**Kick-off: autonomous vacuum sweeper for commercial carpet**

We clean offices and hotels with our own machines, and our own workshop repairs them. Night staff are short. A cleaner should push the sweeper round a route once; after that it repeats the route alone.

**Supply**
- 3,000 machines a year for three years. Build cost up to €2,800, with its share of tooling.

**Cleaning**
- At least 400 m² an hour, in a swath of at least 300 mm.
- Dust goes into our 4-litre paper bag. Exhaust air passes an H13 filter.
- Three hours on our fleet pack (25.2 V, 23.7 Ah, 160 × 208 × 100 mm, 5 kg), at an average of 195 W.

**Size and handling**
- At most 520 mm wide, 550 mm long and 750 mm high when stored, and at most 40 kg with the pack.
- When it is pushed, the hands are 850 to 1,050 mm above the floor. The handle takes a shove of 100 N.
- Two people can lift it over steps.
- One person can wheel a dead machine away.

**Buildings**
- It crosses 10 mm door sills forwards at working speed.
- It climbs 1:12 ramps, and stays put there when it is stopped or loses power.
- It stops before stairs.
- It survives running squarely into a wall at full speed.
- Anyone standing beside it can stop it with one hand.

**Upkeep**
- Bag, filter, pack and any brush are changed without tools.
- A technician reaches boards and fuses by undoing at most ten screws.

Processes and suppliers are open.

**Design reasoning**

## What the pack and the building ask

The pack holds 25.2 × 23.7 = 597 Wh, which is 3.06 h at 195 W. That leaves about 100 W for suction and 50 W for a brush motor.

I plan for 35 kg, or 343 N.

- **Ramp:** 343 × sin 4.8° = 29 N. With carpet drag (5%, 17 N) and brush pull (12 N), the drive needs 58 N.
- **Wall:** ½ × 35 × 0.69² = 8.3 J at the top speed of 0.69 m/s.
- **Lift:** 343 N, doubled for a snatch.
- **Sill:** one caster raised by 10 mm leaves a drive wheel 10 × 350/280 = 12.5 mm short of the floor, so the drive wheels need suspension.

## Choosing the layout

| Question | Taken | Alternative | Why it loses |
|---|---|---|---|
| Wheels and brush | Brush ahead of the drive wheels, casters in front | Wheels beside the brush | Two coaxial motor units, each 138 mm long, would lie in the space of even a 300 mm brush; each wheel would need a belt |
| Pick-up | Brush throws grit into a hopper, air carries dust to the bag | Suction alone, about 300 W | 597/(300 + 45) = 1.7 h |
| Handle | Telescopic, 320 mm travel | Hinged at 540 mm, hanging behind | For an 850 mm grip, its bar hangs at 230 mm, across the battery door |
| Frame | Laser-cut, folded steel | Press tools for sixteen shapes | At an assumed €15,000 each: 16 × 15,000/9,000 = €27 a machine, and changes become dear |

Quotes must confirm the last row: laser work may cost at most €27 a machine more than pressing. Covers are moulded: ribs, bosses and seats come in one shot.

## Driving, and standing still on a ramp

Each 50 W motor gives 0.13 N·m × 30 × 0.8 = 3.1 N·m. On 150 mm wheels, the pair pushes with 83 N, and with 147 N at peak.

Holding still by motor torque needs power, so each motor also has a spring-applied brake of 0.14 N·m. Together they hold 2 × 0.14 × 30/0.075 = 112 N. Hand releases, reached through an arch in the rear skirt, free a dead machine.

Two 6001 bearings, 16 mm apart, keep wheel loads off the gearbox. Half the weight with a shock factor of three is 515 N. The outer bearing sees 515 × 22.6/16 = 727 N, against a static rating of about 2.4 kN.

The wheels hang on sprung arms with 20 mm of drop. A switch stops the machine at 16 mm.

## A head that follows the carpet

The 356 mm brush has staggered tufts that sweep 351 mm. Its motor drives it at 1,000 rpm through a 3:1 belt, with 0.42 N·m.

The head floats on two pivots and runs on rollers that let the bristles bend by 2 mm. The hopper's underside slopes at 12° from above the bumper's lower edge, so a sill lifts the head.

The pivots lie only 55 mm high. When the machine reverses onto a 10 mm sill, the edge pushes the 40 mm rollers forward and up, at 30°. The lifting moment per newton is 207 × 0.5 = 104 N·mm, less 35 × 0.87 = 30. With pivots 100 mm high, 80 × 0.87 = 70 would be lost, and the push needed would double.

## Seeing stairs, and meeting walls

One lidar looks out of a slot between bumper and upper shell. Ahead, a depth camera covers what stands above or below that plane.

Two cliff sensors look through the same slot to the floor 270 mm ahead of the casters. If braking tips weight forward and leaves 36% of it on the drive wheels, at friction 0.6, the machine stops in 0.69²/(2 × 2.1) + 0.69 × 0.04 = 0.14 m.

The bumper has 12 mm of stroke. Over the last 8 mm, two foam strips absorb 2 × 140 × 16 × 0.25 N/mm² × 8 = 9 J.

## Air from brush to filter

A 32 mm hose rises from the head to a bag chamber behind a magnetic front door. The blower sits behind the bag and draws clean air through a foam guard, then pushes it through the H13 filter. Face seals are foam squeezed by about a third.

## Handle and lifting path

Two 19 mm tubes slide in guides that stand on the chassis. A 100 N shove gives 50 × 372 = 18.6 N·m at each guide. With a section modulus of 337 mm³, that is 55 MPa, against about 170 MPa at yield.

The lifting grips pull on the top cover, the top plate and the posts. The grips stand right over the posts' two front top tabs, so each of these takes about 343 N at 12 mm from its bend: 149 MPa in 46 × 1.9 mm. That is high for mild steel, so the upper posts are of S350GD, which leaves 350/149 = 2.3 to yield.

## Materials and processes

| Pieces | Material | Process, and what it asks |
|---|---|---|
| Chassis, wheel arms, hangers, caster beam, tail bracket | Galvanised DX51D, 2.66 mm | Laser, fold; press nuts, but not in arms and beam |
| Lower posts, bulkhead, top plate, head cradle, lidar bracket | Galvanised DX51D, 1.9 mm | Laser, fold (the top plate stays flat); press nuts |
| Upper posts | Galvanised S350GD, 1.9 mm | Laser, fold; press nuts |
| Deck, camera bracket | DC01, 1.9 mm, black powder coat | Laser; the bracket is folded, the deck takes press nuts |
| Shells, skirt, doors, head, hopper, air path | ABS | Moulded; drafted walls, mostly 2 to 3 mm |
| Bumper, top cover, tower, grips, handle | PC-ABS | Moulded; tougher where people push and lift |
| Wheels | PA6-GF30 and TPU on 11SMnPb30 hubs | Overmoulded |
| Bearing carriers, tube plugs | 6061-T6 | Turned; the wheel carrier's flange face and bearing seat in one chucking |
| Handle and guide tubes | 6063-T6 | Sawn, drilled; the guides' mouths turned |
| Shafts, pins, studs | Stainless 303 | Turned |
| Guide posts, bushes, rails | Acetal | Turned or sawn |
| Seals, cushions | Foam | Die-cut, or cut from strip |

Motors, casters, blower, lidar, cameras, computer, battery connector, hose and filter are bought.

## Cables that have to move

The wheel arms and the head have loops of slack. Signals and power for the top plug into five couplings on the top plate, so the top lifts by 150 mm before anything is unplugged. The stop button's first contact drops the drive relay; its second cuts the brakes' supply, so that their springs apply them.

## Assembly and service

Chassis, lower posts, wheel modules, casters and head come first, then boards, deck and upper posts, the suction unit, the shells and the top. Lidar, slot liner and bumper go on last from the front; only the pager, and the bag, filters and pack with their covers, follow. Removing six screws from below takes them off and opens the power and control boards, fuses, hose and belt guard.

The hopper is held by magnets. With it out, three thumb screws free the sole plate; the brush then slides 8.5 mm sideways off its drive and is drawn out.

For this the machine lies on its back, with the pack out. The hopper's open side then faces down, so its grit runs back over the brush and must be wiped out of the housing. The rear shell's two upper screw pockets run out into feet, 489 mm up, and the skirt's screw heads bear at 150 mm; the centre of gravity lies between them, at about 240 mm. Without the feet, the filter cover's thumb screws would bear, as they stand 7 mm proud of the shell.

## Check against the brief

| Target | Verdict |
|---|---|
| Route pushed once, then repeated | To be tested: lidar, cameras and encoders are there, the software isn't in the model |
| 520 × 550 × 750 mm | Met: 455 × 474 × 653 |
| 40 kg | To be weighed: 35 planned |
| Swath of 300 mm | Met: 351. With no side brush, 52 mm along a wall stays unswept |
| 400 m²/h | To be tested. 0.351 × 0.5 × 3,600 = 632 before overlaps, turns and slowing for what stands ahead |
| 195 W, 3 h | To be tested. A new pack gives 3.06 h; one at 80% gives 2.4 h, so the buyer must say whether worn packs count. Rated loads make at least 204 W (blower 100, brush 50, computer 25, driving 15 before losses, the rest 14), so the blower must run below its rating |
| 4-litre bag | Volume met: 210 cm² × 19 cm = 4.0 litres. Whether the buyer's bag has the 48 mm card collar that the holder takes must be asked |
| H13 exhaust | Filter is H13; seal leakage to be tested |
| Grip at 850 to 1,050 mm | Met: about 900 at the ends, 940 in the middle |
| 100 N shove | Missed: a 100 N pull can bring it down on its user. Tubes 55 MPa, guides still to be worked out. A backward pull of some 36 N may lift the casters; tail rollers land at 13°, but too near to stop the fall. They must stand farther back: 100 × 0.94/343 = 0.27 m behind the centre of gravity, and a third more because that moves back as the machine tips, so 0.36 m against 0.17 now. Only 76 mm of length is free when stored, so they must fold in, swing out whenever the handle is raised, and leave room for the user's feet. Pushed forward with its casters blocked, it tips at 343 × 0.193/0.94 = 70 N, so it needs a support farther ahead too |
| Two-person lift | To be tested: front tabs 149 MPa with a snatch, which the upper posts' S350GD bears 2.3 times over, though its bends and press nuts need a trial. Grips, cover, top plate and post feet not worked out; they must be, and load-tested |
| Wheeling a dead machine | To be tested; about 25 N estimated |
| 10 mm sills | To be tested. With a third of the weight on the casters, the two together need 114 × 1.33 = 152 N, more than the 229 × 0.6 = 137 N of tyre grip, so it crosses by momentum: 4.4 J at 0.5 m/s, of which lifting the front takes 1.1. Stopped at a sill it can't go on, so larger casters or a fresh run-up must be worked out |
| 1:12 ramp | Met: 83 N against 58 driving, 112 N against 29 standing |
| Stairs | To be tested: sees 270 mm, needs 140 |
| Wall at full speed | To be tested: 9 J against 8.3. The stroke is far shorter than the stopping distance, and at a corner the foam alone covers only about 0.35 m/s. A person can take the same blow, so the controller must slow it to 0.1 m/s before anything higher than a sill that lidar or camera finds ahead: 0.1²/(2 × 2.1) + 0.1 × 0.04 = 0.006 m, within the stroke even if a corner gives 3 mm before a switch trips. That costs time |
| One-hand stop | Met: button on top at 653 mm |
| Changes without tools | Met, but the brush comes out downward, so the machine must be tipped. With the pack out it lies steadily on its back, on two feet and the skirt's screws, so that nobody props it up while reaching beneath |
| Ten screws | To be tested. Six, from below, open the fuses and the power and control boards; the three driver boards lie deeper, behind the skirt's front edge. If they can't be reached there, the skirt needs a hatch: taking it off means eight more screws, six of them under the shells |
| €2,800 | Not costed: quotes, for 3,000 machines a year, have still to be gathered. A single lidar and one mould for both handle halves serve it |

## Not yet safe to push, pull, lift or meet

Tail rollers that swing out aren't in the model that follows: their hinges, their lock and their link to the handle have still to be worked out. Nor is the support farther ahead. Both hold up its release. So do the trial and load test of the lifting path, and the test of slowing before people, since each stands between someone and 35 kg.

design.py (build123d, millimetres) builds the pieces and their assembly, and ends with product, the parts list, where each made piece names the folder of its shop programs. Part 1 of 5:

FILE: design.py
"""Autonomous vacuum sweeper for commercial carpet. The front is -y, so the machine's own left is +x."""

import functools
import math

from build123d import *


ADD, CUT, KEEP = Mode.ADD, Mode.SUBTRACT, Mode.INTERSECT
UP, DOWN, FRONT, REAR = (0, 0, 1), (0, 0, -1), (0, -1, 0), (0, 1, 0)
SIDES = {"left": 1, "right": -1}
BOTH = (1, -1)
FAR = 700


def sin(degrees):
    return math.sin(math.radians(degrees))


def cos(degrees):
    return math.cos(math.radians(degrees))


def tan(degrees):
    return math.tan(math.radians(degrees))


def pairs(*points):
    """Each point and its twin across the middle."""
    return [(s * p[0], *p[1:]) for p in points for s in BOTH]


def ring(radius, count, start=0):
    return [(radius * cos(start + 360 * k / count), radius * sin(start + 360 * k / count)) for k in range(count)]


def corners(w, l, x=0, y=0):
    return [(x + i * w / 2, y + j * l / 2) for i in BOTH for j in BOTH]


# Walls, sheet and holes
WALL, THIN, DRAFT, SEAM = 3, 2.5, 1, 0.5
ROOT, SHUT_OFF = 0.5, 4  # inside corners of mouldings are rounded by this share of the wall; steel shuts on steel at this angle
HEAVY, LIGHT = 2.66, 1.9  # 12 and 14 gauge steel
CLEAR = {3: 3.4, 4: 4.5, 5: 5.5, 8: 8.5}
CLINCH, STANDOFF_HOLE = {3: 4.2, 4: 5.4, 5: 6.4}, 4.2  # holes for self-clinching nuts and M3 standoffs
BOSS_D, BOSS_H, PILOT, PIN_DRAFT, TAPPING_CLEAR = 7.5, 13, 2.9, 0.6, 4  # for 3.5 thread-forming screws
WELL_D = 11  # sunk pocket for a screw head
MAGNET_D, MAGNET_H = 10, 3
INSERT_D, INSERT_L, INSERT_BOSS = 5, 8, 10  # brass heat-set inserts M4

# Skin, as rows of (height, half width, front, rear, bow of the front, front corner, rear corner)
BUMPER_ROWS = ((22, 227.5, -237, 200, 1500, 59, 20), (201, 225, -234.5, 200, 1500, 55, 20), (208, 221, -233.5, 200, 1500, 53, 20), (211, 214, -231, 200, 1500, 50, 20))
SKIRT_ROWS = ((62, 226, -200, 236, 1500, 40, 48), (213, 223.4, -200, 233.4, 1500, 40, 48), (224, 214, -200, 228, 1500, 40, 54), (280, 211, -200, 225, 1500, 40, 60))
LINER_ROWS, LINER_BLEND = ((211.5, 211, -224, 200, 1400, 78, 20), (280, 209, -222, 200, 1400, 76, 20)), 4
HULL_ROWS = ((270, 214.5, -223, 226, 1000, 84, 62), (410, 206, -201, 221, 900, 92, 62), (550, 192.5, -166, 211, 800, 100, 62))
BUMPER_Z, BUMPER_TOP, SKIRT_Z = BUMPER_ROWS[0][0], BUMPER_ROWS[-1][0], SKIRT_ROWS[0][0]
BUMPER_END, BUMPER_RAKE, BUMPER_GAP, BUMPER_SEAM_X = 4.5, 12, 13.4, 195
SKIRT_LEDGE = 22
SLOT_FLOOR, SLOT_NOSE = 218, ((40, -106, 60), (240, 20))
SHELL_TOP, SHELL_END, SHELL_RAKE, SHELL_LEDGE, LEDGE_END = 515, 186, 2, 25, 128
LEDGE_T, SPRUE_Y, SPRUE_D = 4.2, -159, 6.2
COVER_TOP, COVER_EDGE, COVER_SEAM_X = 541, 5, 105
COVER_RIM, COVER_LINE = 17, (2.4, 0.7)  # the line that sets off the rim, from the tower to each grip: wide, deep
TOWER_TOP, TOWER_BROW, TOWER_SLOPE, TOWER_BLEND = 647, 22, 32, 4.5
TOWER_FOOT = ((88, -158, 22), (100, -104, 40), (146, 15, 45), (132, 126, 25))
TOWER_HEAD = ((68, -134, 18), (74, -90, 40), (100, 10, 40), (96, 112, 22))
STRIP_X, STRIP_END, STRIP_H, STRIP_DEPTH, STRIP_SLANT = 86, 20, 4.5, 10, 45
HEM = 2  # the rounded lower edges of bumper and front shell

# Frame
CHASSIS_Z, CHASSIS_HALF, CHASSIS_FRONT, CHASSIS_REAR = 162, 204, -204, 231.3
CHASSIS_TOP = CHASSIS_Z + HEAVY
DECK_Z, PLATE_TOP = SKIRT_ROWS[-1][0], SHELL_TOP - STRIP_H - LEDGE_T
DECK_TOP, PLATE_Z, LEDGE_TOP = DECK_Z + LIGHT, PLATE_TOP - LIGHT, PLATE_TOP + LEDGE_T
LOWER_POST_X, LOWER_POST_Y, UPPER_POST_X, UPPER_POST_Y, POST_FLANGE = 95, (20, 220), 125, (-82, 198), 25
POST_BOLT_X, POST_BOLT_Y, POST_TOE_Y = 110, (45, 165), -42
PLATE_BOLTS = pairs((139, -52), (139, 110))
BULKHEAD_Y, BULKHEAD_BOLT_Y, BULKHEAD_BOLT_Z = 30, 44, (306, 484)
SHELL_SCREWS = pairs((66, -157.5), (179.5, -10), (179.5, 112))
COVER_SCREWS = pairs((158, -16), (100, 176))
REAR_SCREWS = pairs((POST_BOLT_X, 306), (POST_BOLT_X, 489))
BACK_FOOT_D, BACK_FOOT_Y = 18, 233  # lying on its back, it clears the thumb screws' heads
SKIRT_BOSSES, SKIRT_SCREWS = pairs((198, 35), (198, 130), (150, 211)), pairs((148, 150))
CHASSIS_GROMMETS, CHASSIS_GROMMET_D = pairs((140, 207), (72, -13)), 20
DECK_BREAK = 0.3  # the deck's edges that face the lidar slot are broken by so much
DECK_GROMMETS, PLATE_GROMMETS, DECK_GROMMET_D = pairs((170, 75)), pairs((150, 55)), 28

# Drive wheels
WHEEL_D, WHEEL_W, WHEEL_X, AXLE_Y, RIM_D = 150, 40, 175, 140, 137
AXLE_Z = WHEEL_D / 2
ARM_X, ARM_Y, ARM_Z, ARM_PIVOT, ARM_DROP = (52, 146), (62.5, 205), 108, (73, 31), 16  # the wheel drops 20; with the low pivot, peak torque jacks the arm by half of that
ARM_TOP, ARM_RAKE = ARM_Z + HEAVY, 5  # the rake clears the hanger when the buffer is squeezed
BUSH_D, BUSH_BORE, BUSH_FLANGE, END_PLAY, ROD_D = 10, 8, 1, 0.4, 7.938  # rods are 5/16 inch bright bar
HANGER_X = (ARM_X[0] - BUSH_FLANGE - END_PLAY - HEAVY, ARM_X[1] + BUSH_FLANGE + END_PLAY + HEAVY)
HANGER_BOLTS, HANGER_FRONT, HANGER_WEB = corners(64, 38, 99, 94), ARM_Y[0] - 2 * HEAVY, (46, 130)
PIVOT_SPACER = (12.7, 1.2, ARM_X[1] - ARM_X[0] - 2 * HEAVY)
CLIP_GROOVE, CLIP_T, CLIP_SLOT = 6, 0.7, 0.75  # DIN 6799 size 6
PIN_GRIP, PIN_TAIL, ARM_EAR = HANGER_X[1] - HANGER_X[0] + 2 * END_PLAY, 2.8, ARM_PIVOT[0] - ARM_Y[0]
GEAR_D, GEAR_PILOT, GEAR_BOLTS, SHAFT_D, SHAFT_END, KEY_W, KEY_L, KEY_AT = 56, 28, ring(22.5, 4, 45), 12, 45.5, 4, 14, 37.5
WHEEL_BEARING, BEARING_AT = (12, 28, 8, 17.1), (2.4, 18.4)  # 6001: bore, outside, width, inner ring
CARRIER_FLANGE, CARRIER_D, CARRIER_L, CARRIER_LIP, CARRIER_SEAT = 5, 35, 28.5, 24, WHEEL_BEARING[1] - 0.02  # seat N7
BEARING_END, HUB_AT, HUB_END, WEB_AT = BEARING_AT[1] + WHEEL_BEARING[2], CARRIER_L + 1, 46, 37
HUB_HEX, HUB_BORE, HUB_GROOVE, HUB_BOSS, HUB_PROUD = 22.225, SHAFT_D + 0.03, (20, 3), 30.5, 1
KEYWAY = (KEY_W + 0.02, SHAFT_D / 2 + 1.8)  # DIN 6885
CARRIER_DEPTH = BEARING_END + 0.2
SPACER_D, SPACER_BORE, SPACER_L = 15.875, 12.1, BEARING_AT[1] - BEARING_AT[0] - WHEEL_BEARING[2]
WASHER_D, WASHER_T = 20, 1.5
STRUT_X, STRUT_Y, BUFFER_D, BUFFER_WALL = 127, 187, 16, 4
STRUT_SLOT, STRUT_SLOT_Y = (9, 36), 181.5  # clears the rod from full drop to 10 of the buffer's squeeze
STRUT_END = ARM_PIVOT[1] + (ARM_Z - ARM_PIVOT[1] - (STRUT_Y + math.sqrt(WASHER_D**2 - STRUT_SLOT[0] ** 2) / 2 - ARM_PIVOT[0]) * sin(ARM_DROP)) / cos(ARM_DROP)
STRUT_L, TAP_DEPTH, DRILL_DEPTH = CHASSIS_Z - STRUT_END, 11, 14
DRILL_TIP = DRILL_DEPTH + 2.1 / tan(59)
WHEEL_SPRING = {"wire": 2, "outer": 22, "active_coils": 14, "free_length": 91, "fitted_length": CHASSIS_Z - ARM_TOP}  # 50 of the 53 N at the strut, and 13 at full drop; the buffer takes the bumps
LEVER_L, LEVER_T, LEVER_KNOB, LEVER_SWING, LEVER_WAY = 80, 2.5, (12, 22), 25, (46, 130)  # the brakes' hand releases, and the arch in the skirt behind them

# Tail rollers: they clear sills and ramps, and land when it tips back by 13 degrees
TAIL_HALF, TAIL_Y, TAIL_Z, TAIL_BOLTS, TAIL_ROLLER = 74, (192, 225), 22, pairs((89, 199), (89, 216)), (214, 36)

# Casters and cliff sensors
CASTER_X, CASTER_Y, CASTER_H, CASTER_D, CASTER_TRAIL = 140, -169, 70, 50, 20
BEAM_HALF, BEAM_W, BEAM_BOLTS = 172, 52, pairs((187, CASTER_Y - 15), (187, CASTER_Y + 11))
DRIVER_WAY, SOCKET_WAY = 9.5, 13  # tools pass through the beam
# The front pair look out through the lidar slot to the floor 270 ahead of the casters and outside the tyres. Skidding from 0.69 m/s at friction 0.6, after 40 ms, it stops in 140
NOSE_KNEE, NOSE_TURN, NOSE_L, NOSE_TOP = -100, 15, 98, 317
CLIFF_ALONG, CLIFF_Z, CLIFF_AIM, CLIFF_WINDOW = 76, 301, 40, (24, 12)
REAR_CLIFF, REAR_CLIFF_AIM = (118, 145), 21  # 80 behind each tyre; it reverses at 0.2 m/s and stops in 15
CLIFF_BODY, CLIFF_PITCH, CLIFF_EAR, CLIFF_EYE = (22, 20, 13), 30, 3.4, 7

# Brush head
BRUSH_L, BRUSH_D, BRUSH_BITE, CORE_D, CORE_BORE, PLUG_FLANGE, PLUG_DEEP = 356, 68, 2, 32, 16, 2, 14
BRUSH_Z, CORE_L = BRUSH_D / 2, BRUSH_L - 2 * PLUG_FLANGE  # at rest the head stands on its bristles; running, they bend by the bite and the rollers bear
BRUSH_ROWS, BRUSH_TWIST, TUFTS, TUFT_D, TUFT_DEPTH = 4, 56, 15, 5, 5  # tufts in each half of a chevron
CORE_LEAD = 1  # leads the plugs in, and clears their rounded roots
TUFT_END, TUFT_POINT = 4, TUFT_D / 2 / tan(59)
TUFT_PITCH = (CORE_L - 2 * TUFT_END) / (2 * TUFTS - 0.5)  # rows are staggered by half of it: tips 7.2 wide in 60 tracks 5.8 apart
BRUSH_HEX, BRUSH_BEARING, DOG_L, DRIVE_END, IDLER_AT = 9.525, (8, 22, 7, 12.5), 8, 214, 189  # 608
BRUSH_JOURNAL, PULLEY_SEAT, PULLEY_FLAT, FLAT_L = 8.01, 7.98, 3.6, 9  # m5, f7
SOLE_Z, HEAD_SEAL_T, HEAD_SEAL_W, HEAD_SEAL_GAP = 6, 4, 4.1, 2.7  # foam under the housing's rim, squeezed by a third
SOLE_TOP = SOLE_Z + THIN
HOOD_HALF, HOOD_Y, HOOD_Z, HOOD_TOP, BAFFLE_Y = 191, (-118, 41), SOLE_TOP + HEAD_SEAL_GAP, 78, -38
DRIVE_AT, DRIVE_BARREL, DRIVE_FLANGE, DRIVE_LIP, DRIVE_SCREWS = 181, 27, 44, (19, 1.5), ring(17.5, 4)[:3]
DRIVE_FACE, DRIVE_SEAT = DRIVE_AT + 2 * BRUSH_BEARING[2] + DRIVE_LIP[1], BRUSH_BEARING[1] - 0.01  # seat M7
ROLL_SLIDE = DOG_L + 0.5
IDLER_POCKET = IDLER_AT + BRUSH_BEARING[2] + ROLL_SLIDE + 1.5
HEAD_PIVOT, HEAD_STOP = (-160, 55), (-90, 105)  # the pivot lies low, so that an edge from behind lifts the head too
HEAD_DROP, HEAD_RISE, STOP_SLEEVE = 3.5, 6.5, (BUFFER_D, 4.3, 6)  # from its running height the brush drops 8 and rises 20
ROLLER_D, ROLLER_W, ROLLER_Y, ROLLER_COLLAR, ROLLER_THREAD, ROLLER_EAR = 40, 10, 47, 6, 6, 7.5  # they lift the head over edges to 16
CRADLE_HALF, CRADLE_Y, CRADLE_TOP, CRADLE_SCREWS = 193, (-124, 24), 130, pairs((150, -30), (150, -98))
STUD_HEX, STUD_D, STUD_JOURNAL = 12.7, 7.94, 7
STUD_COLLAR = CHASSIS_HALF - HEAVY - CRADLE_HALF - BUSH_FLANGE - END_PLAY
SOLE_HALF, SOLE_Y, SOLE_FLAT, SOLE_RAMP, SOLE_MOUTH, MOUTH_LEAD = 192, (-38.5, 57.5), (-36.5, 42.5), 32, 51, (2.5, 1.2)
TROUGH_TOP, TROUGH_HALF, TROUGH_Y, TROUGH_WALL, TROUGH_LIP, TONGUE_H = 26, 187.3, (-42, 37.4), 2, 5, 3.8
EAR_OUT, EAR_Y, EAR_Z, EAR_W, EAR_FOOT, EAR_NOTCH = 13, -42, 28, 14, 32, 44
HOPPER_Y, HOPPER_POSTS, HOPPER_KEYS, HOPPER_FLOOR = -79, pairs((100, -78), (48, -78)), pairs((60, -45)), (-119.5, SOLE_Y[0] - END_PLAY)
HOPPER_TOP, HOPPER_SIZE, HOPPER_WALL, HOPPER_RIM, HOPPER_LEAN = HOOD_TOP - 6, (371, 68), 2, 1.4, 0.55
RAMP_Y, RAMP_ANGLE = -37, 12  # whatever passes under the bumper meets the hopper's sloping floor
BELT_CENTRES, BELT_X, BELT_W, BELT_T, BELT_PITCH, PULLEY_TEETH = 73.6, 198, 9, 1.3, 3, (15, 45)  # HTD 240-3M-9
MOTOR_Z, MOTOR_BOLTS = BRUSH_Z + BELT_CENTRES, corners(31, 31)  # NEMA 17 face
PULLEY_HUB, SET_SCREW_AT = 18, 12.5
GUARD_W, GUARD_DEPTH, GUARD_SCREWS = 52, 25.5, pairs((34, 102))
HOSE_Y, HOSE_D, HOSE_BORE, CUFF, CUFF_GRIP = -75, 36, 32, 20, 0.85

# Bumper guides and switches
BUMPER_TRAVEL, BUMPER_YAW, GUIDE_POSTS, REST_POSTS, STOP_SCREWS = 12, 1.1, pairs((186, -20)), pairs((132, -188)), pairs((112, -184))
YAW_SLIDE = STOP_SCREWS[0][0] * sin(BUMPER_YAW)  # a push on a flank or a corner swings it about one stop screw, and 3 onto the far switch
POST_D, GUIDE_NECK, GUIDE_HEAD, GUIDE_PLAY, STOP_WINDOW = 15.875, 8, 3, 0.4, 13
BUMPER_RIBS, STOP_RIBS, APRON, CHASSIS_EDGE = (20, 55), (80, 92, 156, 168, 180), (100, 42), CHASSIS_FRONT + 2 * HEAVY
CORNER_STOP, STOP_DEPTH, BEAM_LIP = (142, 186), 25, 30  # tabs in line with the apron stop the bumper's corners
CUSHION, CUSHION_Z = (140, 16, 24), (149, 132)
LOW_CUSHIONS = pairs((92, 88))  # two more lie flat on the caster beam: they meet the corners, and leave the middle free to flex onto the switches
BUMPER_LEDGE = BUMPER_TOP - WALL
POST_H = BUMPER_LEDGE - CHASSIS_TOP
BUMPER_SPRING_X, BUMPER_SPRING_Z, BUMPER_PAD_Y = 121, 197, -225.5
BUMPER_SPRING = {"wire": 0.7, "outer": 9.5, "active_coils": 7, "free_length": 33, "fitted_length": CHASSIS_FRONT - BUMPER_PAD_Y}
SWITCH_BODY, SWITCH_HOLES, PLUNGER_OUT, PLUNGER_TRAVEL = (16, 10, 35), (23, 30), 17, 16  # a wheel arm meets its hanger before the plunger bottoms
BUMPER_SWITCH_X, BUMPER_SWITCH_Y = 66, -197  # beside the inner stop ribs, where a low push moves the face too
DROP_SWITCH_Y, DROP_PRESSED, DROP_ADJUST = 120, 9.5, 1.5  # it lets go at 16 of the wheel's drop; one caster on a sill of 10 asks 12.5

# Lidar
LIDAR_Y, LIDAR_Z, LIDAR_D, LIDAR_CONE = -164, 200, 68, (54, 37, 9)
LIDAR_SCREWS, LIDAR_BOSSES, LIDAR_FEET = corners(36, 36, 0, LIDAR_Y), corners(124, 36, 0, LIDAR_Y), corners(182, 24, 0, LIDAR_Y - 6)

# Bag door
DOOR_W, DOOR_H, DOOR_Y, DOOR_Z, DOOR_LEAN, DOOR_GAP = 233, 242, -201, 411, 11.5, 1.2
DISH_UP, DISH_D, DISH_DEPTH, DISH_BLEND, KNOB_D = 26, 86, 20, 3, 39

# Air path
MOUTH_DEPTH, GASKET_W, GASKET_T, GASKET_SQUEEZE, STRIKE_T = 22, 9, 5, 1.6, 1.5
SEAL_LINE, DOOR_MAGNETS = (181, 184, 65), [*pairs((103, 28)), (0, -106)]
DOOR_KEYS, DOOR_KEY_W, DOOR_KEY_L = pairs((103, -22)), 13, 9
AIR_Z = DOOR_Z - MOUTH_DEPTH * sin(DOOR_LEAN)
CHAMBER_W, CHAMBER_R, CHAMBER_SCREWS, INLET_HOLE = 169, 58, corners(82, 82), 42
CHAMBER_FLOOR = AIR_Z - CHAMBER_W / 2 - (BULKHEAD_Y - HOSE_Y) * tan(DRAFT)
SPIGOT_SCREWS, SPIGOT_TOP = pairs((29, HOSE_Y)), CHAMBER_FLOOR + THIN + 1
BAG_W, BAG_R, BAG_REAR = 152, 50, 14
CARD_W, CARD_Y, CARD_T, CARD_LIFT = 48, (-136, 28), 2, 1.6  # the bag's collar, about the inlet; it squeezes the grommet's flange by a fifth
HOLDER_W, HOLDER_Y, HOLDER_SILL, HOLDER_LIP = CARD_W + 2.2, (-50, CARD_Y[1] + 1.1), -26, CARD_LIFT + CARD_T
HOLDER_LIP_T = 2
CATCH_Y, CATCH_W, CATCH_L, CATCH_H = -40, 8, 7, 0.6
RIB_H, RIB_L, RIB_FLANK, RIB_OFFSET = (4.4, 2.7), 170, 20, 22
GUARD_FILTER_D, GUARD_FILTER_T, GUARD_RING_R, GUARD_ROOT, GRILLE_H, GRILLE_FINS = 99, 6, 49.5, 0.9, 13, 16
SEAL_T, SEAL_GAP, FAN_SEAL, CUP_SEAL = 6, 4, (96, 76), (141, 127)  # foam, squeezed by a third
BLOWER_Y, BLOWER_D, BLOWER_L, MOUNT_L, BLOWER_MOUNTS = BULKHEAD_Y + LIGHT + SEAL_GAP, 110, 40, 15, ring(46, 3, 90)
FAN_CUP_D, FAN_OUTLET, FAN_CUP_SCREWS, FAN_CUP_FLOOR = 132, 78, corners(188, 60), BLOWER_Y + BLOWER_L + MOUNT_L
FILTER, FILTER_Y, HATCH = (168, 118, 30), 176, (252, 128, 14)
FILTER_FRAME, FILTER_SEAT, LEAD_Y, LEAD_HOLE = 8, FILTER_Y - SEAL_GAP, BLOWER_Y + 14, 10
FILTER_SEAL_IN = 0.75  # the seal lies within the seat's rounded corner
LOUVRES, LOUVRE_PITCH, THUMB_WELL, HATCH_SEAT = 9, 11, 21, 216

# Battery and electronics
BATTERY, BATTERY_Y, BATTERY_Z = (160, 208, 100), 10, 171
TRAY_SCREWS, SOCKET_SCREWS, BATTERY_DOOR_HALF, BATTERY_SILL, BATTERY_SCREW_Z = corners(50, 150, 0, 115), pairs((28, -4)), 128, 166, 250
PACK_PAD, PACK_PAD_R, PACK_PAD_AT = (24, 44, 5), 2, (64, 240)
PACK_RAIL, RAIL_X, RAIL_Y, RAIL_LEAD = (12, 8.5), 62, (14, 208), 45  # the rails lie 0.5 over the pack
RAIL_SCREWS = pairs((RAIL_X, 24), (RAIL_X, 196))
PACK_VOLTS, BOARD_T, BOARD_R, STANDOFF_L, BOARD_EDGE = 25.2, 1.6, 2, 10, 5
BOARD_Z = CHASSIS_Z + STANDOFF_L
POWER_BOARD, POWER_AT = (120, 84), (97, -72)
CONTROL_BOARD, CONTROL_AT = (120, 84), (-97, -72)
DRIVER_BOARD, DRIVERS_AT = (60, 56), {"left": (166, 106), "right": (-166, 106), "brush": (166, 40)}
LIGHT_BOARD, LIGHT_AT, LIGHT_TURN, LIGHT_STANDOFF = (70, 20), (130, -106), 48, 6
COMPUTER, COMPUTER_AT, COMPUTER_SCREWS = (160, 130, 38), (25, 395), corners(172, 100)
REED, DOOR_REED, DOOR_FLAG = (23, 7, 6), (-30, -106), (-22, -106)  # the flag is the magnet that the switch reads
COUPLING, COUPLING_Y, COUPLINGS_X = (10, 36, 10), 118, {"code": -106, "depth": -117, "screen": -128, "switch": 112, "stop": 126}

# Top
GRIP_Y, GRIP_FOOT, GRIP_END, GRIP_W, GRIP_DEEP, GRIP_R, GRIP_NUT_X = -50, 180, 59, 32, 24, 9, 71
GRIP_LEAN, GRIP_KNEE, GRIP_CROWN = 8, (50, 65), (160, 17)  # arcs as radius and angle
GRIP_SEAT, GRIP_WASHER = TOWER_TOP - GRIP_DEEP, (15, 4.85, 1.2)
GRIP_RAKE = 3.5  # the end in the tower clears the pocket's rounded corner
WINDOW_Z, WINDOW_W, WINDOW_H, BEZEL_W, PANE_T, WINDOW_SINK, LENSES = 597, 24, 85, 2.5, 1.5, 1, (17, -9, -29)
TOWER_LEAN = math.degrees(math.atan((TOWER_HEAD[0][1] - TOWER_FOOT[0][1]) / (TOWER_TOP - COVER_TOP)))
STOP_Y, STOP_DISH, STOP_FLOOR, STOP_D, STOP_HOLE, STOP_TRAVEL, HEIGHT = -55, 78, 631, 40, 22.3, 4, 653  # IEC 60947-5-1 22 mm hole
STOP_FLARE = 25
TOWER_ROOTS = (1, ROOT * WALL)  # inside, round the grips' pockets and the stop button's dish
CAMERA_BACK, CAMERA_FEET, CAMERA_PITCH = 29.5, pairs((22, -141)), 18
CODE_CAMERA, DEPTH_CAMERA, DEPTH_NOSE = (26, 38, 25), (26, 20, 9), (13, 7)
DEPTH_AIM, DEPTH_SINK = 20, 6  # below level: it sees the floor from 330 ahead of the bumper
PILLARS, PILLAR_TOP = pairs((50, -106), (66, 2)), TOWER_TOP - WALL - BOSS_H
SCREEN, SCREEN_DOWN = (124, 82), 55
PAGER, PAGER_AT, PAGER_SINK, ROCKER_AT = (46, 18, 60), (-40, 182), 28, (45, 182)

# Handle
HANDLE_X, HANDLE_Y, HANDLE_TRAVEL = 166, 152, 320
BAR_HALF, BAR_END_Z, BAR_CROWN, BAR_W, BAR_DEEP, BAR_SEAT = 200, 577, 620, 35, 28, 568
BAR_BOLTS, BAR_BOLT_SEAT = pairs((HANDLE_X, 590), (60, 616)), 12.5
SLEEVE_D, SLEEVE_WALL, TUBE_D, TUBE_WALL, TUBE_TOP = 31.75, 3.175, 19.05, 1.5, 598
PLUG_L, HANDLE_BUFFER, SOCKET_GAP = 18, (16, 3), 1.5  # stowed, it stands on rubber buffers in the guide tubes
PISTON_Z, PISTON_L, PISTON_D, PISTON_FLOOR, PISTON_BORE = CHASSIS_TOP + PLUG_L + HANDLE_BUFFER[1], 23, 25.1, 8, TUBE_D + 0.15
DRAG_RING, RING_AT, RING_GROOVE = (21, 2.5), 4, (21.1, 3.4)  # greased O-rings, squeezed 14%, drag with 13 N each; the handle weighs 4
VENT_D, VENT_AT, BUSH_LEAD, BUSH_EDGE = 4, PLUG_L + 2, (1.6, 4), 0.6
RING_LEAD = (3, 15)  # length and angle of the guide tube's lead-ins (ISO 3601-2)
SLEEVE_MOUTH = SLEEVE_D - 2 * SLEEVE_WALL + 2 * RING_LEAD[0] * tan(RING_LEAD[1])
TUBE_Z, COLLAR_T, BUSH_HOLE, BUSH_HOLE_AT, BUSH_PLAY = PISTON_Z + PISTON_FLOOR, 3, 3.2, 34, 0.3
SLEEVE_TOP = BAR_SEAT - COLLAR_T
BUSH_L, BUSH_SCREW_Z, PISTON_PIN_Z = BAR_SEAT - PISTON_Z - PISTON_L - HANDLE_TRAVEL, BAR_SEAT - BUSH_HOLE_AT, TUBE_Z + 8
SPRING_PIN, PISTON_PIN_L, PLUG_PIN_AT, MAGNET_SEAT = 4, 24, 13, MAGNET_D - 0.2
BUTTON_D, BUTTON_OUT, BUTTON_HOLE, BUTTON_LEAF, BUTTON_SWING = 6, 2.2, 6.8, (0.5, 7, 32), 6.5
BUTTON_Z = BAR_SEAT - HANDLE_TRAVEL + BUTTON_D / 2 - BUSH_EDGE  # detents: they spring out over the bushes when the handle is up, and 65 N on the grip cams them in
LEAF_X, LEAF_TAIL = math.sqrt((TUBE_D / 2 - TUBE_WALL) ** 2 - (BUTTON_LEAF[1] / 2) ** 2), 5
TUBE_HOLES = ((PISTON_PIN_Z, SPRING_PIN), (BAR_BOLTS[0][1], 4.2))
HANDLE_FLAG_Z, COLLAR_D = TUBE_Z - MAGNET_H, 31


# Planes, sketches and features


def facing(point, way, across=None):
    return Plane(origin=point, z_dir=way, x_dir=across or ((0, 1, 0) if abs(Vector(way).X) > 0.99 else (1, 0, 0)))


def level(z, x=0, y=0, way=UP):
    return facing((x, y, z), way)


def levels(z, points, way=UP):
    return [level(z, x, y, way) for x, y in points]


def side(x, y=0, z=0, way=1):
    return facing((x, y, z), (way, 0, 0))


def station(y, x=0, z=0, way=FRONT):
    return facing((x, y, z), way)


def spots(plane, points):
    return [Plane(origin=plane.from_local_coords((u, v, 0)), x_dir=plane.x_dir, z_dir=plane.z_dir) for u, v in points]


def flipped(planes):
    return [Plane(origin=p.origin, x_dir=p.x_dir, z_dir=-p.z_dir) for p in each(planes)]


def each(planes):
    return planes if isinstance(planes, list) else [planes]


DOOR = facing((0, DOOR_Y, DOOR_Z), (0, -cos(DOOR_LEAN), sin(DOOR_LEAN)))
MOUTH = DOOR.offset(-MOUTH_DEPTH)
WINDOW = facing((0, TOWER_FOOT[0][1] + (WINDOW_Z - COVER_TOP) * tan(TOWER_LEAN), WINDOW_Z), (0, -cos(TOWER_LEAN), sin(TOWER_LEAN)))
SLOPE = facing((0, TOWER_BROW + SCREEN_DOWN * cos(TOWER_SLOPE), TOWER_TOP - SCREEN_DOWN * sin(TOWER_SLOPE)), (0, sin(TOWER_SLOPE), cos(TOWER_SLOPE)))
BUMPER_CUT = facing((0, BUMPER_END, BUMPER_TOP), (0, cos(BUMPER_RAKE), sin(BUMPER_RAKE)))
SKIRT_CUT = BUMPER_CUT.offset(BUMPER_GAP)
SHELL_CUT = facing((0, SHELL_END, DECK_Z), (0, cos(SHELL_RAKE), sin(SHELL_RAKE)))
STRIP_TIP = facing((STRIP_X, 0, LEDGE_TOP), (cos(STRIP_SLANT), 0, sin(STRIP_SLANT)), REAR)
RAMP = facing((0, RAMP_Y, SOLE_Z), (0, sin(RAMP_ANGLE), cos(RAMP_ANGLE)))
HOPPER_SEAT = RAMP.offset(HOPPER_WALL + HEAD_SEAL_GAP)
SOLE_NOSE, SOLE_TAIL = (facing((0, y, SOLE_Z), (0, s * sin(SOLE_RAMP), cos(SOLE_RAMP))) for y, s in zip(SOLE_FLAT, BOTH))
INLET = facing((0, HOSE_Y, CHAMBER_FLOOR + THIN * (1 + tan(DRAFT))), (0, -sin(DRAFT), cos(DRAFT)))
DEPTH_FACE = facing(WINDOW.from_local_coords((0, LENSES[0], -DEPTH_SINK)), (0, -cos(DEPTH_AIM), -sin(DEPTH_AIM))).offset(-DEPTH_CAMERA[2] - DEPTH_NOSE[1])
CODE_FACE = spots(WINDOW.offset(-CAMERA_BACK), [(0, sum(LENSES[1:]) / 2)])[0]
CAMERA_SCREWS, CLIFF_SCREWS = pairs((CAMERA_PITCH / 2, 0)), pairs((CLIFF_PITCH / 2, 0))


def looking(point, normal, sight):
    """The seat of a cliff sensor, which looks along its own -y."""
    return facing(point, normal, Vector(normal).cross(Vector(sight)))


def front_cliff(s):
    ahead = Vector(s * sin(NOSE_TURN), -cos(NOSE_TURN))
    return looking(Vector(s * UPPER_POST_X, NOSE_KNEE, CLIFF_Z) + ahead * CLIFF_ALONG, (s * cos(NOSE_TURN), sin(NOSE_TURN), 0), ahead * tan(CLIFF_AIM) + Vector(DOWN))


def rear_cliff(s):
    return looking((s * REAR_CLIFF[0], CHASSIS_REAR - HEAVY, REAR_CLIFF[1]), FRONT, (s * tan(REAR_CLIFF_AIM), 0, -1))


def air(y, way=REAR):
    """A plane across the axis of chamber, blower and filter."""
    return station(y, 0, AIR_Z, way)


def outline(plane, points):
    """A polygon; a third number rounds its corner."""
    with BuildSketch(plane, mode=Mode.PRIVATE) as sketch:
        turn = sum(a[0] * b[1] - a[1] * b[0] for a, b in zip(points, [*points[1:], points[0]]))
        Polygon(*[p[:2] for p in (points if turn > 0 else points[::-1])], align=None)
        for u, v, radius in (p for p in points if len(p) > 2 and p[2] > 0):
            fillet(sketch.vertices().sort_by_distance((u, v, 0))[0], radius)
    return sketch.sketch


def mirrored(points):
    return [*points, *[(-p[0], *p[1:]) for p in points[::-1]]]


def rounded(plane, w, l, r):
    with BuildSketch(plane, mode=Mode.PRIVATE) as sketch:
        if r <= 0:
            Rectangle(w, l)
        elif 2 * r >= min(w, l) - 1e-6:
            SlotOverall(max(w, l), min(w, l), rotation=90 * (l > w))
        else:
            RectangleRounded(w, l, r)
    return sketch.sketch


def softened(solid, blends):
    """An upright solid with the rims of its foot and its head rounded."""
    for end, radius in zip((0, -1), blends):
        if radius:
            solid = solid.fillet(radius, solid.faces().sort_by(Axis.Z)[end].edges())
    return solid


def feet_on(part, plane):
    """The edges where walls and bosses stand on the part's faces in that plane."""
    floors = [face for face in part.faces().filter_by(plane) if abs(plane.to_local_coords(face.center()).Z) < 0.01]
    walls = [face for face in part.faces() if plane.to_local_coords(face.center()).Z > 0.1]
    rims = {edge for floor in floors for edge in floor.edges()}
    return [edge for wall in walls for edge in wall.edges() if edge in rims]


def pad(planes, w, l, r, h, draft=0, mode=ADD, blends=()):
    """A rounded rectangle raised from each plane; it narrows by the draft, and blends round its foot and its head."""
    less = h * tan(draft)
    foot, head = rounded(Plane.XY, w, l, r), rounded(Plane.XY.offset(h), w - 2 * less, l - 2 * less, r and r - less)
    solid = Solid.make_loft([foot.wire(), head.wire()], True) if draft else Solid.extrude(foot.face(), (0, 0, h))
    add([softened(solid, blends).moved(p.location) for p in each(planes)], mode=mode)


def peg(planes, d, h, draft=0, mode=ADD):
    """A round boss raised from each plane; it narrows by the draft."""
    add([Solid.make_cone(d / 2, d / 2 - h * tan(draft), h, p) if draft else Solid.make_cylinder(d / 2, h, p) for p in each(planes)], mode=mode)


def bore(planes, d, depth, draft=0):
    peg(planes, d, depth, draft, CUT)


def pierce(planes, d, reach=4):
    """A hole through the wall that each plane lies on."""
    bore([p.offset(-reach) for p in each(planes)], d, 2 * reach)


def turned(profile, plane=Plane.XY, mode=ADD):
    """A profile of (radius, height) revolved about the plane's normal."""
    revolve(outline(Plane(origin=plane.origin, x_dir=plane.x_dir, z_dir=-plane.y_dir), profile), Axis(plane.origin, plane.z_dir), mode=mode)


def block(x, y, z, mode=ADD):
    add(Solid.make_box(max(x) - min(x), max(y) - min(y), max(z) - min(z), Plane((min(x), min(y), min(z)))), mode=mode)


def flange(start, end, back, way, height, t):
    """A square bend of inside radius t along the outer corner start to end: the sheet arrives from back and leaves along way."""
    plane = Plane(origin=start, x_dir=back, z_dir=Vector(back).cross(Vector(way)))
    with BuildSketch(plane, mode=Mode.PRIVATE) as section:
        with Locations((2 * t, 2 * t)):
            Circle(2 * t)
            Circle(t, mode=CUT)
        Rectangle(2 * t, 2 * t, align=Align.MIN, mode=KEEP)
        with Locations((0, 2 * t)):
            Rectangle(t, height - 2 * t, align=Align.MIN)
    run = Vector(end) - Vector(start)
    extrude(section.sketch, run.length, dir=run.normalized())


def groove(x, rows, turn):
    """A seam line that runs up the front through rows, on both sides."""
    for s in BOTH:
        spots_on_skin = [min(plan(row).face().intersect(Edge.make_line((s * x, -FAR, row[0]), (s * x, 0, row[0])))[0].vertices(), key=lambda v: v.Y) for row in rows]
        low, high = (Vector(v) for v in spots_on_skin)
        vee = outline(Plane(low + (low - high) * 0.06), ring(1.1, 4, s * turn))
        extrude(vee, (high - low).length * 1.12, dir=high - low, mode=CUT)


def plan(row, inset=0):
    """The body seen from above: a bowed front, straight sides and round corners."""
    z, front = row[0], row[2] + inset
    half, rear, bow, r1, r2 = (v - inset for v in (row[1], *row[3:]))
    swing = math.degrees(math.asin((half - r1) / (bow - r1)))
    x, y, shoulder = bow * sin(swing), front + bow * (1 - cos(swing)), front + bow - (bow - r1) * cos(swing)
    with BuildSketch(level(z), mode=Mode.PRIVATE) as sketch:
        with BuildLine():
            ThreePointArc((-x, y), (0, front), (x, y))
            for s in BOTH:
                RadiusArc((s * x, y), (s * half, shoulder), -s * r1)
                Line((s * half, shoulder), (s * half, rear - r2))
                RadiusArc((s * half, rear - r2), (s * (half - r2), rear), -s * r2)
            Line((half - r2, rear), (r2 - half, rear))
        make_face()
    return sketch.sketch


@functools.cache
def skin(rows, inset=0, heights=None, ruled=True):
    """A solid through rows; an inner one has an inset and heights of its own."""
    return Solid.make_loft([plan((z, *row[1:]), inset).wire() for z, row in zip(heights or [r[0] for r in rows], rows)], ruled)


def hull(inset=0):
    return skin(HULL_ROWS, inset, ruled=False)


def hull_row(z):
    weights = [math.prod((z - b[0]) / (a[0] - b[0]) for b in HULL_ROWS if b is not a) for a in HULL_ROWS]
    return tuple(sum(w * v for w, v in zip(weights, column)) for column in zip(*HULL_ROWS))


def between(low, high):
    block((-FAR, FAR), (-FAR, FAR), (low, high), KEEP)


def wells(planes, d, hole, within):
    """Screw pockets sunk from the skin to a floor on each plane."""
    with BuildPart(mode=Mode.PRIVATE) as cups:
        peg(planes, d + 2 * 2, 60, -DRAFT)
        add(within, mode=KEEP)
    add(cups.part)
    bore([p.offset(THIN) for p in planes], d, 60, -DRAFT)
    pierce(planes, hole)


# Skin


def bumper_form(inset=0):
    return skin(BUMPER_ROWS, inset, tuple(row[0] - k * inset for row, k in zip(BUMPER_ROWS, (1, 0.3, 0.6, 1))))


def make_bumper():
    with BuildPart() as part:
        add(bumper_form())
        fillet(part.faces().sort_by(Axis.Z)[0].edges(), HEM)
        add(bumper_form(WALL), mode=CUT)
        split(bisect_by=BUMPER_CUT, keep=Keep.BOTTOM)
        # The top is a ledge that slides onto four posts from the front
        under = BUMPER_LEDGE - 1
        extrude(outline(level(under), mirrored([(74, -212, 10), (74, -170, 10), (172, -170, 20), (172, 100)])), WALL + 2, mode=CUT)
        pad(levels(under, [(x, y - BUMPER_TRAVEL + 24) for x, y in GUIDE_POSTS]), GUIDE_NECK + 0.8, 60, 3.5, WALL + 2, mode=CUT)
        # Only the rear posts guide it: wide windows round the stop screws let the front swing
        pad(levels(under, [(x, y - (BUMPER_TRAVEL + 2) / 2) for x, y in STOP_SCREWS]), STOP_WINDOW, 5 + BUMPER_TRAVEL + 2, 2, WALL + 2, mode=CUT)
        # Spring seats between cheeks, ribs that press the switches, ribs that stiffen the face, and ribs that meet the chassis once the foam is spent
        top, lean = BUMPER_LEDGE + 1, 0.55
        with BuildPart():
            for s in BOTH:
                x = s * BUMPER_SPRING_X
                pad(level(top, x, BUMPER_PAD_Y - 1.9, DOWN), 12, 4, 0, 18, lean)
                pad(levels(top, [(x + k * 6.2, BUMPER_PAD_Y - 0.5) for k in BOTH], DOWN), 2, 8, 0, 19, lean)
                pad(level(top, s * BUMPER_SWITCH_X, BUMPER_SWITCH_Y - PLUNGER_OUT - 10.5, DOWN), 2.4, 20, 0, 43, lean)
                pad(level(top, s * BUMPER_SWITCH_X, BUMPER_SWITCH_Y - PLUNGER_OUT - 0.85, DOWN), STOP_WINDOW, 2.4, 0, 43, lean)
            heel = CHASSIS_FRONT - BUMPER_TRAVEL + (top - CHASSIS_TOP + 2 * HEAVY) * tan(lean)
            for ribs, root, foot in ((BUMPER_RIBS, 2.4, CHASSIS_TOP), (STOP_RIBS, 2.8, CHASSIS_TOP - STOP_DEPTH)):
                pad(levels(top, pairs(*[(x, heel - 20) for x in ribs]), DOWN), root, 40, 0, top - foot, lean)
            add(bumper_form(1), mode=KEEP)
        for rows in zip(BUMPER_ROWS, BUMPER_ROWS[1:]):
            groove(BUMPER_SEAM_X, rows, 25)
    return part.part


def skirt_form(inset=0):
    return skin(SKIRT_ROWS, inset, tuple(row[0] - k * inset for row, k in zip(SKIRT_ROWS, (1, 0.35, 0.35, 1))))


def battery_opening(gap=0):
    half, sill, top = BATTERY_DOOR_HALF + gap, BATTERY_SILL - gap, DECK_Z + 5
    return Solid.extrude(outline(station(250), mirrored([(half - (top - sill) * tan(SHUT_OFF), sill, 8 + gap), (half, top)])).face(), (0, -70, 0))


def lever_arch(gap=0):
    """A hand reaches the brakes' releases through it."""
    half, top = (size + gap for size in LEVER_WAY)
    return Solid.extrude(outline(station(300), mirrored([(half + 4, SKIRT_Z - 1), (half, top, 14 + gap)])).face(), (0, -80, 0))


def make_skirt():
    with BuildPart() as part:
        add(skirt_form())
        add(softened(skirt_form(WALL), (0, ROOT * WALL)), mode=CUT)
        extrude(plan(SKIRT_ROWS[-1], SKIRT_LEDGE), -WALL - 1, mode=CUT)
        split(bisect_by=SKIRT_CUT, keep=Keep.TOP)
        add(battery_opening(SEAM), mode=CUT)
        add(lever_arch(), mode=CUT)
        peg(levels(DECK_Z - 1, SKIRT_BOSSES, DOWN), BOSS_D, BOSS_H - 1, DRAFT)
        bore(levels(DECK_Z, SKIRT_BOSSES, DOWN), PILOT, BOSS_H, PIN_DRAFT)
        bore([station(CHASSIS_REAR - 1, x, z, REAR) for x, z in SKIRT_SCREWS], CLEAR[4], 6)
    return part.part


def make_battery_door():
    with BuildPart() as part:
        add(skirt_form())
        add(skin(SKIRT_ROWS, WALL, (SKIRT_Z - 1, SKIRT_ROWS[1][0] - 1, SKIRT_ROWS[2][0] - 1, DECK_Z + 1)), mode=CUT)
        add(battery_opening(), mode=KEEP)
        between(0, DECK_Z - SEAM)
        wells([station(LOWER_POST_Y[1], s * POST_BOLT_X, BATTERY_SCREW_Z, REAR) for s in BOTH], THUMB_WELL, CLEAR[4], skirt_form(1))
        # Ribs keep the pack on its socket
        pad([station(BATTERY_Y + BATTERY[1] + END_PLAY, s * x, BATTERY_SCREW_Z, REAR) for s in BOTH for x in (58, 72)], 1.8, 24, 0, 6.5, -DRAFT)
    return part.part


def liner_form(inset=0):
    base, crown, height = LIDAR_CONE
    with BuildPart(mode=Mode.PRIVATE) as form:
        top = DECK_Z + inset
        nose = [[(p[0], p[1] + 1.1 * inset + lean, *p[2:]) for p in SLOT_NOSE] + [(SLOT_NOSE[-1][0], 100)] for lean in (0, 3)]
        loft([outline(level(z), mirrored(points)) for z, points in zip((SLOT_FLOOR - 1 - LINER_BLEND, top - SEAM), nose)], ruled=True)
        rim = skin(LINER_ROWS, inset, (LINER_ROWS[0][0] - inset, top + 1))
        add(rim, mode=KEEP)
        with BuildPart() as floor:
            add(rim)
            between(0, SLOT_FLOOR - inset)
            fillet(floor.faces().sort_by(Axis.Z)[-1].edges(), LINER_BLEND - inset)
        turned([(0, 0), (base - inset / 4, 0), (crown - inset / 4, height), (0, height)], level(SLOT_FLOOR - inset, 0, LIDAR_Y))
    return form.part


def make_slot_liner():
    with BuildPart() as part:
        add(liner_form())
        add(liner_form(THIN), mode=CUT)
        split(bisect_by=SKIRT_CUT.offset(-SEAM), keep=Keep.BOTTOM)
        bore(level(SLOT_FLOOR, 0, LIDAR_Y), LIDAR_D + 0.6, 12, -2)
        peg(levels(LIDAR_Z, LIDAR_BOSSES), BOSS_D - 0.4, SLOT_FLOOR - LIDAR_Z - 1, -0.6)
        bore(levels(LIDAR_Z, LIDAR_BOSSES), PILOT, SLOT_FLOOR - LIDAR_Z - THIN, PIN_DRAFT)
    return part.part


def oval(plane, w, h):
    with BuildSketch(plane, mode=Mode.PRIVATE) as sketch:
        Ellipse(w / 2, h / 2)
    return sketch.sketch


def door_opening(gap=DOOR_GAP):
    w, h = DOOR_W + 2 * gap, DOOR_H * cos(DOOR_LEAN) + 2 * gap
    with BuildPart(mode=Mode.PRIVATE) as opening:
        loft([oval(station(DOOR_Y + run, 0, DOOR_Z - 1.3), w - 2 * run * tan(0.6), h - 2 * run * tan(0.6)) for run in (-80, 50)], ruled=True)
        split(bisect_by=DOOR.offset(-12 - gap), keep=Keep.TOP)
    return opening.part


def strip_zone(gap=0):
    return Solid.make_box(160, STRIP_END + 200 + gap, 10, Plane((STRIP_X - 20, -200, LEDGE_TOP))).split(STRIP_TIP.offset(-gap))


def shell_room(inset=WALL):
    return hull(inset).split(level(PLATE_TOP + WALL - inset), Keep.BOTTOM)


def make_front_shell():
    with BuildPart() as part:
        add(hull())
        between(DECK_Z + SEAM, SHELL_TOP)
        fillet(part.faces().sort_by(Axis.Z)[0].edges(), HEM)
        add(softened(shell_room(), (0, ROOT * WALL)), mode=CUT)
        # A ledge under the top edge hangs the shell on the top plate. It is thicker than the wall, to lead the melt round from the sprue
        row = hull_row(SHELL_TOP)
        loft([plan((LEDGE_TOP, *row[1:]), THIN + 0.2), plan((SHELL_TOP + 1, *row[1:]), THIN)], ruled=True, mode=CUT)
        loft([plan((PLATE_TOP - 1, *row[1:]), SHELL_LEDGE + 0.2), plan(row, SHELL_LEDGE)], ruled=True, mode=CUT)
        pad(level(PLATE_TOP - 1, 0, LEDGE_END + 35), 2 * (HANDLE_X + 18), 70, 14, LEDGE_T + 1, -2, CUT)
        peg(level(LEDGE_TOP, 0, SPRUE_Y), SPRUE_D, SHELL_TOP - LEDGE_TOP, DRAFT)
        split(bisect_by=SHELL_CUT, keep=Keep.BOTTOM)
        add(door_opening(), mode=CUT)
        add([strip_zone(0.2), strip_zone(0.2).mirror(Plane.YZ)], mode=CUT)
        pierce(levels(PLATE_TOP, SHELL_SCREWS), CLEAR[4], LEDGE_T + 1)
    return part.part


def make_left_light_strip():
    with BuildPart() as part:
        loft([plan(hull_row(LEDGE_TOP)), plan(hull_row(LEDGE_TOP + STRIP_H))], ruled=True)
        row = hull_row(LEDGE_TOP)
        loft([plan((LEDGE_TOP - 1, *row[1:]), STRIP_DEPTH), plan((SHELL_TOP + 1, *row[1:]), STRIP_DEPTH - 0.2)], ruled=True, mode=CUT)
        pad(level(LEDGE_TOP, STRIP_X + 80, STRIP_END - 110), 200, 220, 0, STRIP_H + 1, DRAFT, KEEP)
        split(bisect_by=STRIP_TIP, keep=Keep.TOP)
    return part.part


def other_hand(piece):
    with BuildPart() as part:
        add(piece)
        mirror(about=Plane.YZ, mode=Mode.REPLACE)
    return part.part


def make_right_light_strip():
    return other_hand(make_left_light_strip())


def make_rear_shell():
    with BuildPart() as part:
        add(hull())
        between(DECK_Z + SEAM, SHELL_TOP)
        # The upper screws' pockets run out into feet, which bear on the posts when the machine lies on its back
        for x, z in REAR_SCREWS[2:]:
            turned([(0, 0), (BACK_FOOT_D / 2, 0, 1.5), (BACK_FOOT_D / 2 + 24 * tan(DRAFT), 24), (0, 24)], station(BACK_FOOT_Y, x, z))
        add(hull(WALL), mode=CUT)
        split(bisect_by=SHELL_CUT.offset(SEAM), keep=Keep.TOP)
        wells([station(UPPER_POST_Y[1], x, z, REAR) for x, z in REAR_SCREWS], WELL_D, CLEAR[4], hull(1))
        pad(air(205), HATCH[0] + SEAM, HATCH[1] + SEAM, HATCH[2], 30, -DRAFT, CUT)
    return part.part


def make_filter_cover():
    with BuildPart() as part:
        add(hull())
        pad(air(205), *HATCH, 30, DRAFT, KEEP)
        add(hull(WALL), mode=CUT)
        # Bosses reach the frame, so that the thumb screws' heads stand clear of the skin
        seats = [station(HATCH_SEAT, s * POST_BOLT_X, AIR_Z, REAR) for s in BOTH]
        wells(seats, WELL_D, CLEAR[4], hull(1))
        peg(flipped(seats), 10, HATCH_SEAT - UPPER_POST_Y[1], DRAFT)
        bore(flipped(seats), CLEAR[4], HATCH_SEAT - UPPER_POST_Y[1], -PIN_DRAFT)
        # A rim presses the filter's frame on its seat and leads the air to the louvres
        with BuildPart():
            pad(air(FILTER_Y + FILTER[2]), FILTER[0] - 4, FILTER[1] - 4, 6, 25, -0.6)
            pad(air(FILTER_Y + FILTER[2]), FILTER[0] - 7.2, FILTER[1] - 7.2, 4.4, 25, 0.6, CUT)
            add(hull(1), mode=KEEP)
        pad(spots(air(212), [(s * 40, (k - (LOUVRES - 1) / 2) * LOUVRE_PITCH) for s in BOTH for k in range(LOUVRES)]), 70, 5, 2.5, 15, -DRAFT, CUT)
    return part.part

def door_form(wall=0):
    """The shell's front with the finger dish and its knob, in the door's own frame."""
    rim, knob, floor = DISH_D / 2 + wall, KNOB_D / 2 - wall, -DISH_DEPTH - wall
    with BuildPart(mode=Mode.PRIVATE) as form:
        add(hull(wall).moved(DOOR.location.inverse()))
        turned([(0, -1.5 - wall), (knob, -1.5 - wall, 3.5 - wall), (knob + 1.5, floor, 2 + wall), (rim - 3, floor, 13 + wall), (rim + 0.5, 4), (0, 4)], level(0, 0, DISH_UP), CUT)
        fillet([edge for face in form.faces() for wire in face.inner_wires() if wire.length > math.pi * rim * 1.8 for edge in wire.edges()], DISH_BLEND - wall)
    return form.part


def make_bag_door():
    w, h, r = SEAL_LINE
    lip, feet = level(GASKET_T - GASKET_SQUEEZE - MOUTH_DEPTH), levels(STRIKE_T - MOUTH_DEPTH, [*DOOR_MAGNETS, DOOR_FLAG])
    with BuildPart() as part:
        loft([oval(level(-30), DOOR_W + 0.8, DOOR_H + 0.8), oval(level(5), DOOR_W - 0.4, DOOR_H - 0.4)], ruled=True)
        add(door_form(), mode=KEEP)
        add(door_form(THIN), mode=CUT)
        # Sealing rim, magnet cups and two tapered keys that turn the door onto its magnets
        with BuildPart():
            pad(lip, w + 1.4, h + 1.4, r + 0.7, 25, -0.6)
            pad(lip, w - 1.4, h - 1.4, r - 0.7, 25, 0.6, CUT)
            peg(feet, MAGNET_D + 2.8, 25, -0.6)
            bore(feet, MAGNET_D - 1, 25, 0.6)
            bore(feet, MAGNET_D + 0.1, MAGNET_H)
            for key in DOOR_KEYS:
                loft([rounded(level(z - MOUTH_DEPTH, *key), thick, wide, 0) for z, thick, wide in ((-DOOR_KEY_L, 1.4, 4), (-1, 1.6, DOOR_KEY_W), (20, 2, DOOR_KEY_W + 0.5))], ruled=True)
            add(door_form(1), mode=KEEP)
    return part.part


def cover_form(inset=0):
    with BuildPart(mode=Mode.PRIVATE) as form:
        low, high, edge = hull_row(SHELL_TOP), hull_row(COVER_TOP - COVER_EDGE), COVER_EDGE - inset
        shoulder = [plan((high[0] + edge * sin(a), *high[1:]), COVER_EDGE - edge * cos(a)) for a in (0, 30, 60, 90)]
        loft([plan((SHELL_TOP + 0.2 - inset, *low[1:]), inset), *shoulder], ruled=True)
    return form.part


def make_top_cover():
    with BuildPart() as part:
        add(cover_form())
        add(cover_form(WALL), mode=CUT)
        add(door_opening(), mode=CUT)
        groove(COVER_SEAM_X, [hull_row(SHELL_TOP), hull_row(COVER_TOP)], 10)
        with BuildPart(mode=CUT):
            (wide, deep), (_, *row) = COVER_LINE, hull_row(COVER_TOP)
            for k, mode in zip(BOTH, (ADD, CUT)):
                loft([plan((COVER_TOP + z, *row), COVER_RIM - k * (wide / 2 + z)) for z in (-deep, deep)], ruled=True, mode=mode)
            block((-FAR, FAR), (GRIP_Y - GRIP_W / 2, FAR), (0, FAR), CUT)
            block((-TOWER_FOOT[0][0], TOWER_FOOT[0][0]), (-FAR, 0), (0, FAR), CUT)
        # Ribs lead the pull of the grips to the frame screws
        with BuildPart():
            pad(levels(COVER_TOP, pairs((COVER_SCREWS[0][0], GRIP_Y + 3)), DOWN), 2.2, 58, 0, 22, 0.6)
            pad(levels(COVER_TOP, pairs(*[(COVER_SCREWS[0][0] + 20, GRIP_Y + k * 12) for k in BOTH]), DOWN), 40, 2.2, 0, 20, 0.6)
            pad(levels(COVER_TOP, [(0, COVER_SCREWS[0][1]), (0, GRIP_Y - 23)], DOWN), 2 * COVER_SCREWS[0][0], 2.2, 0, 21, 0.6)
            add(cover_form(1), mode=KEEP)
        wells(levels(PLATE_TOP, COVER_SCREWS), WELL_D, CLEAR[5], Solid.make_box(FAR, FAR, COVER_TOP - 1, Plane((-FAR / 2, -FAR / 2, 0))))
        # Hollow pillars carry the tower
        peg(levels(PILLAR_TOP, PILLARS, DOWN), 13, PILLAR_TOP - COVER_TOP + 1, -DRAFT)
        bore(levels(PILLAR_TOP - THIN, PILLARS, DOWN), 9, PILLAR_TOP - COVER_TOP + 1, -DRAFT)
        pierce(levels(PILLAR_TOP, PILLARS), TAPPING_CLEAR)
        peg(levels(COVER_TOP - 1, CAMERA_FEET, DOWN), BOSS_D, BOSS_H - 1, DRAFT)
        bore(levels(COVER_TOP, CAMERA_FEET, DOWN), PILOT, BOSS_H, PIN_DRAFT)
        pad(level(COVER_TOP - 4, 0, 38), 90, 94, 15, 5, -2, CUT)
        # Pager pocket and main switch
        pad(level(COVER_TOP - PAGER_SINK - THIN, *PAGER_AT), PAGER[0] + 5, PAGER[1] + 5, 7, PAGER_SINK + 1, -DRAFT)
        pad(level(COVER_TOP - PAGER_SINK, *PAGER_AT), PAGER[0] + 0.6, PAGER[1] + 0.6, 5, PAGER_SINK + 1, -DRAFT, CUT)
        pad(level(COVER_TOP - 4, *ROCKER_AT), 19.2, 12.9, 0, 5, mode=CUT)
        pierce(levels(COVER_TOP, pairs((HANDLE_X, HANDLE_Y))), SLEEVE_D + 0.8)
        pierce(levels(COVER_TOP, pairs((GRIP_FOOT, GRIP_Y))), CLEAR[5])
        pierce(levels(COVER_TOP, pairs((GRIP_NUT_X, GRIP_Y))), 18)
    return part.part


def tower_plan(z, inset):
    share = (z - COVER_TOP) / (TOWER_TOP - COVER_TOP)
    points = [tuple(a + (b - a) * share for a, b in zip(foot, head)) for foot, head in zip(TOWER_FOOT, TOWER_HEAD)]
    wire = outline(level(z), mirrored(points)).wire()
    return wire.offset_2d(-inset) if inset else wire


def tower_form(inset=0, rim_blends=()):
    root, dish = ROOT * WALL + inset, STOP_DISH / 2 - (TOWER_TOP - STOP_FLOOR) * tan(STOP_FLARE) + 0.65 * inset
    with BuildPart(mode=Mode.PRIVATE) as form:
        add(Solid.make_loft([tower_plan(COVER_TOP - inset, 1.04 * inset), tower_plan(TOWER_TOP - inset, 1.04 * inset)], True))
        split(bisect_by=SLOPE.offset(-inset), keep=Keep.BOTTOM)
        tops = [f for f in form.faces() if f.normal_at().Z > 0.8]
        fillet([e for f in tops for e in f.edges()], TOWER_BLEND - inset)
        with BuildPart(mode=CUT):
            turned([(0, 0), (dish, 0, root), (dish + 30 * tan(STOP_FLARE), 30), (0, 30)], level(STOP_FLOOR - inset, 0, STOP_Y))
            pad(levels(GRIP_SEAT - inset, pairs((GRIP_END + 39.8, GRIP_Y))), 80 + 2 * inset, GRIP_W + 0.3 + 2 * inset, root + 0.3, 35, -0.6, blends=[root])
        if rim_blends:
            fillet([edge for edge in form.edges(Select.NEW) if not edge.is_closed], rim_blends[0])
            fillet(form.faces().sort_by(Axis.Z)[-1].inner_wires()[0].edges(), rim_blends[1])
    return form.part


def make_tower():
    with BuildPart() as part:
        add(tower_form())
        add(tower_form(WALL, TOWER_ROOTS), mode=CUT)
        split(bisect_by=facing((0, TOWER_FOOT[-1][1] - 0.15, COVER_TOP), (0, cos(DRAFT), sin(DRAFT))), keep=Keep.BOTTOM)  # a flat to trim the gate on
        pierce(level(STOP_FLOOR, 0, STOP_Y), STOP_HOLE)
        pierce(levels(GRIP_SEAT, pairs((GRIP_NUT_X, GRIP_Y))), CLEAR[5])
        pad(WINDOW.offset(-WINDOW_SINK), WINDOW_W + 0.3, WINDOW_H + 0.3, WINDOW_W, 3, -15, CUT)
        pad(WINDOW.offset(-WALL - 1), WINDOW_W - 10, WINDOW_H - 10, WINDOW_W, 4, -15, CUT)
        extrude(rounded(SLOPE.offset(1), SCREEN[0] - 14, SCREEN[1] - 12, 3).moved(Location((0, -1.5, 1))), 7, dir=DOWN, mode=CUT)
        peg(levels(PILLAR_TOP, PILLARS), BOSS_D - 0.4, BOSS_H + 1, -0.6)
        bore(levels(PILLAR_TOP, PILLARS), PILOT, BOSS_H, PIN_DRAFT)
    return part.part


def make_camera_bezel():
    with BuildPart() as part:
        pad(Plane.XY, WINDOW_W, WINDOW_H, WINDOW_W, PANE_T + 0.3, 5)
        pad(Plane.XY, WINDOW_W - 2 * BEZEL_W, WINDOW_H - 2 * BEZEL_W, WINDOW_W, PANE_T + 0.3, -5, CUT)
    return part.part


def make_camera_window():
    with BuildPart() as part:
        pad(Plane.XY, WINDOW_W - 2 * BEZEL_W - 0.4, WINDOW_H - 2 * BEZEL_W - 0.4, WINDOW_W, PANE_T)
    return part.part


def half_bar(path, deep, wide, radius, wall=0):
    """One half of a bar of rounded section along a path in the XY plane, or the room in it."""
    half, high, low = deep / 2 - wall, wide / 2 - wall, -bool(wall)
    tangent = path % 0
    plane = Plane(origin=path @ 0, x_dir=Vector(UP).cross(tangent), z_dir=tangent)
    section = outline(plane, mirrored([(half - low * tan(1.5), low), (half - high * tan(1.5), high, radius - wall)]))
    return Solid.sweep(section.face(), path, is_frenet=False)
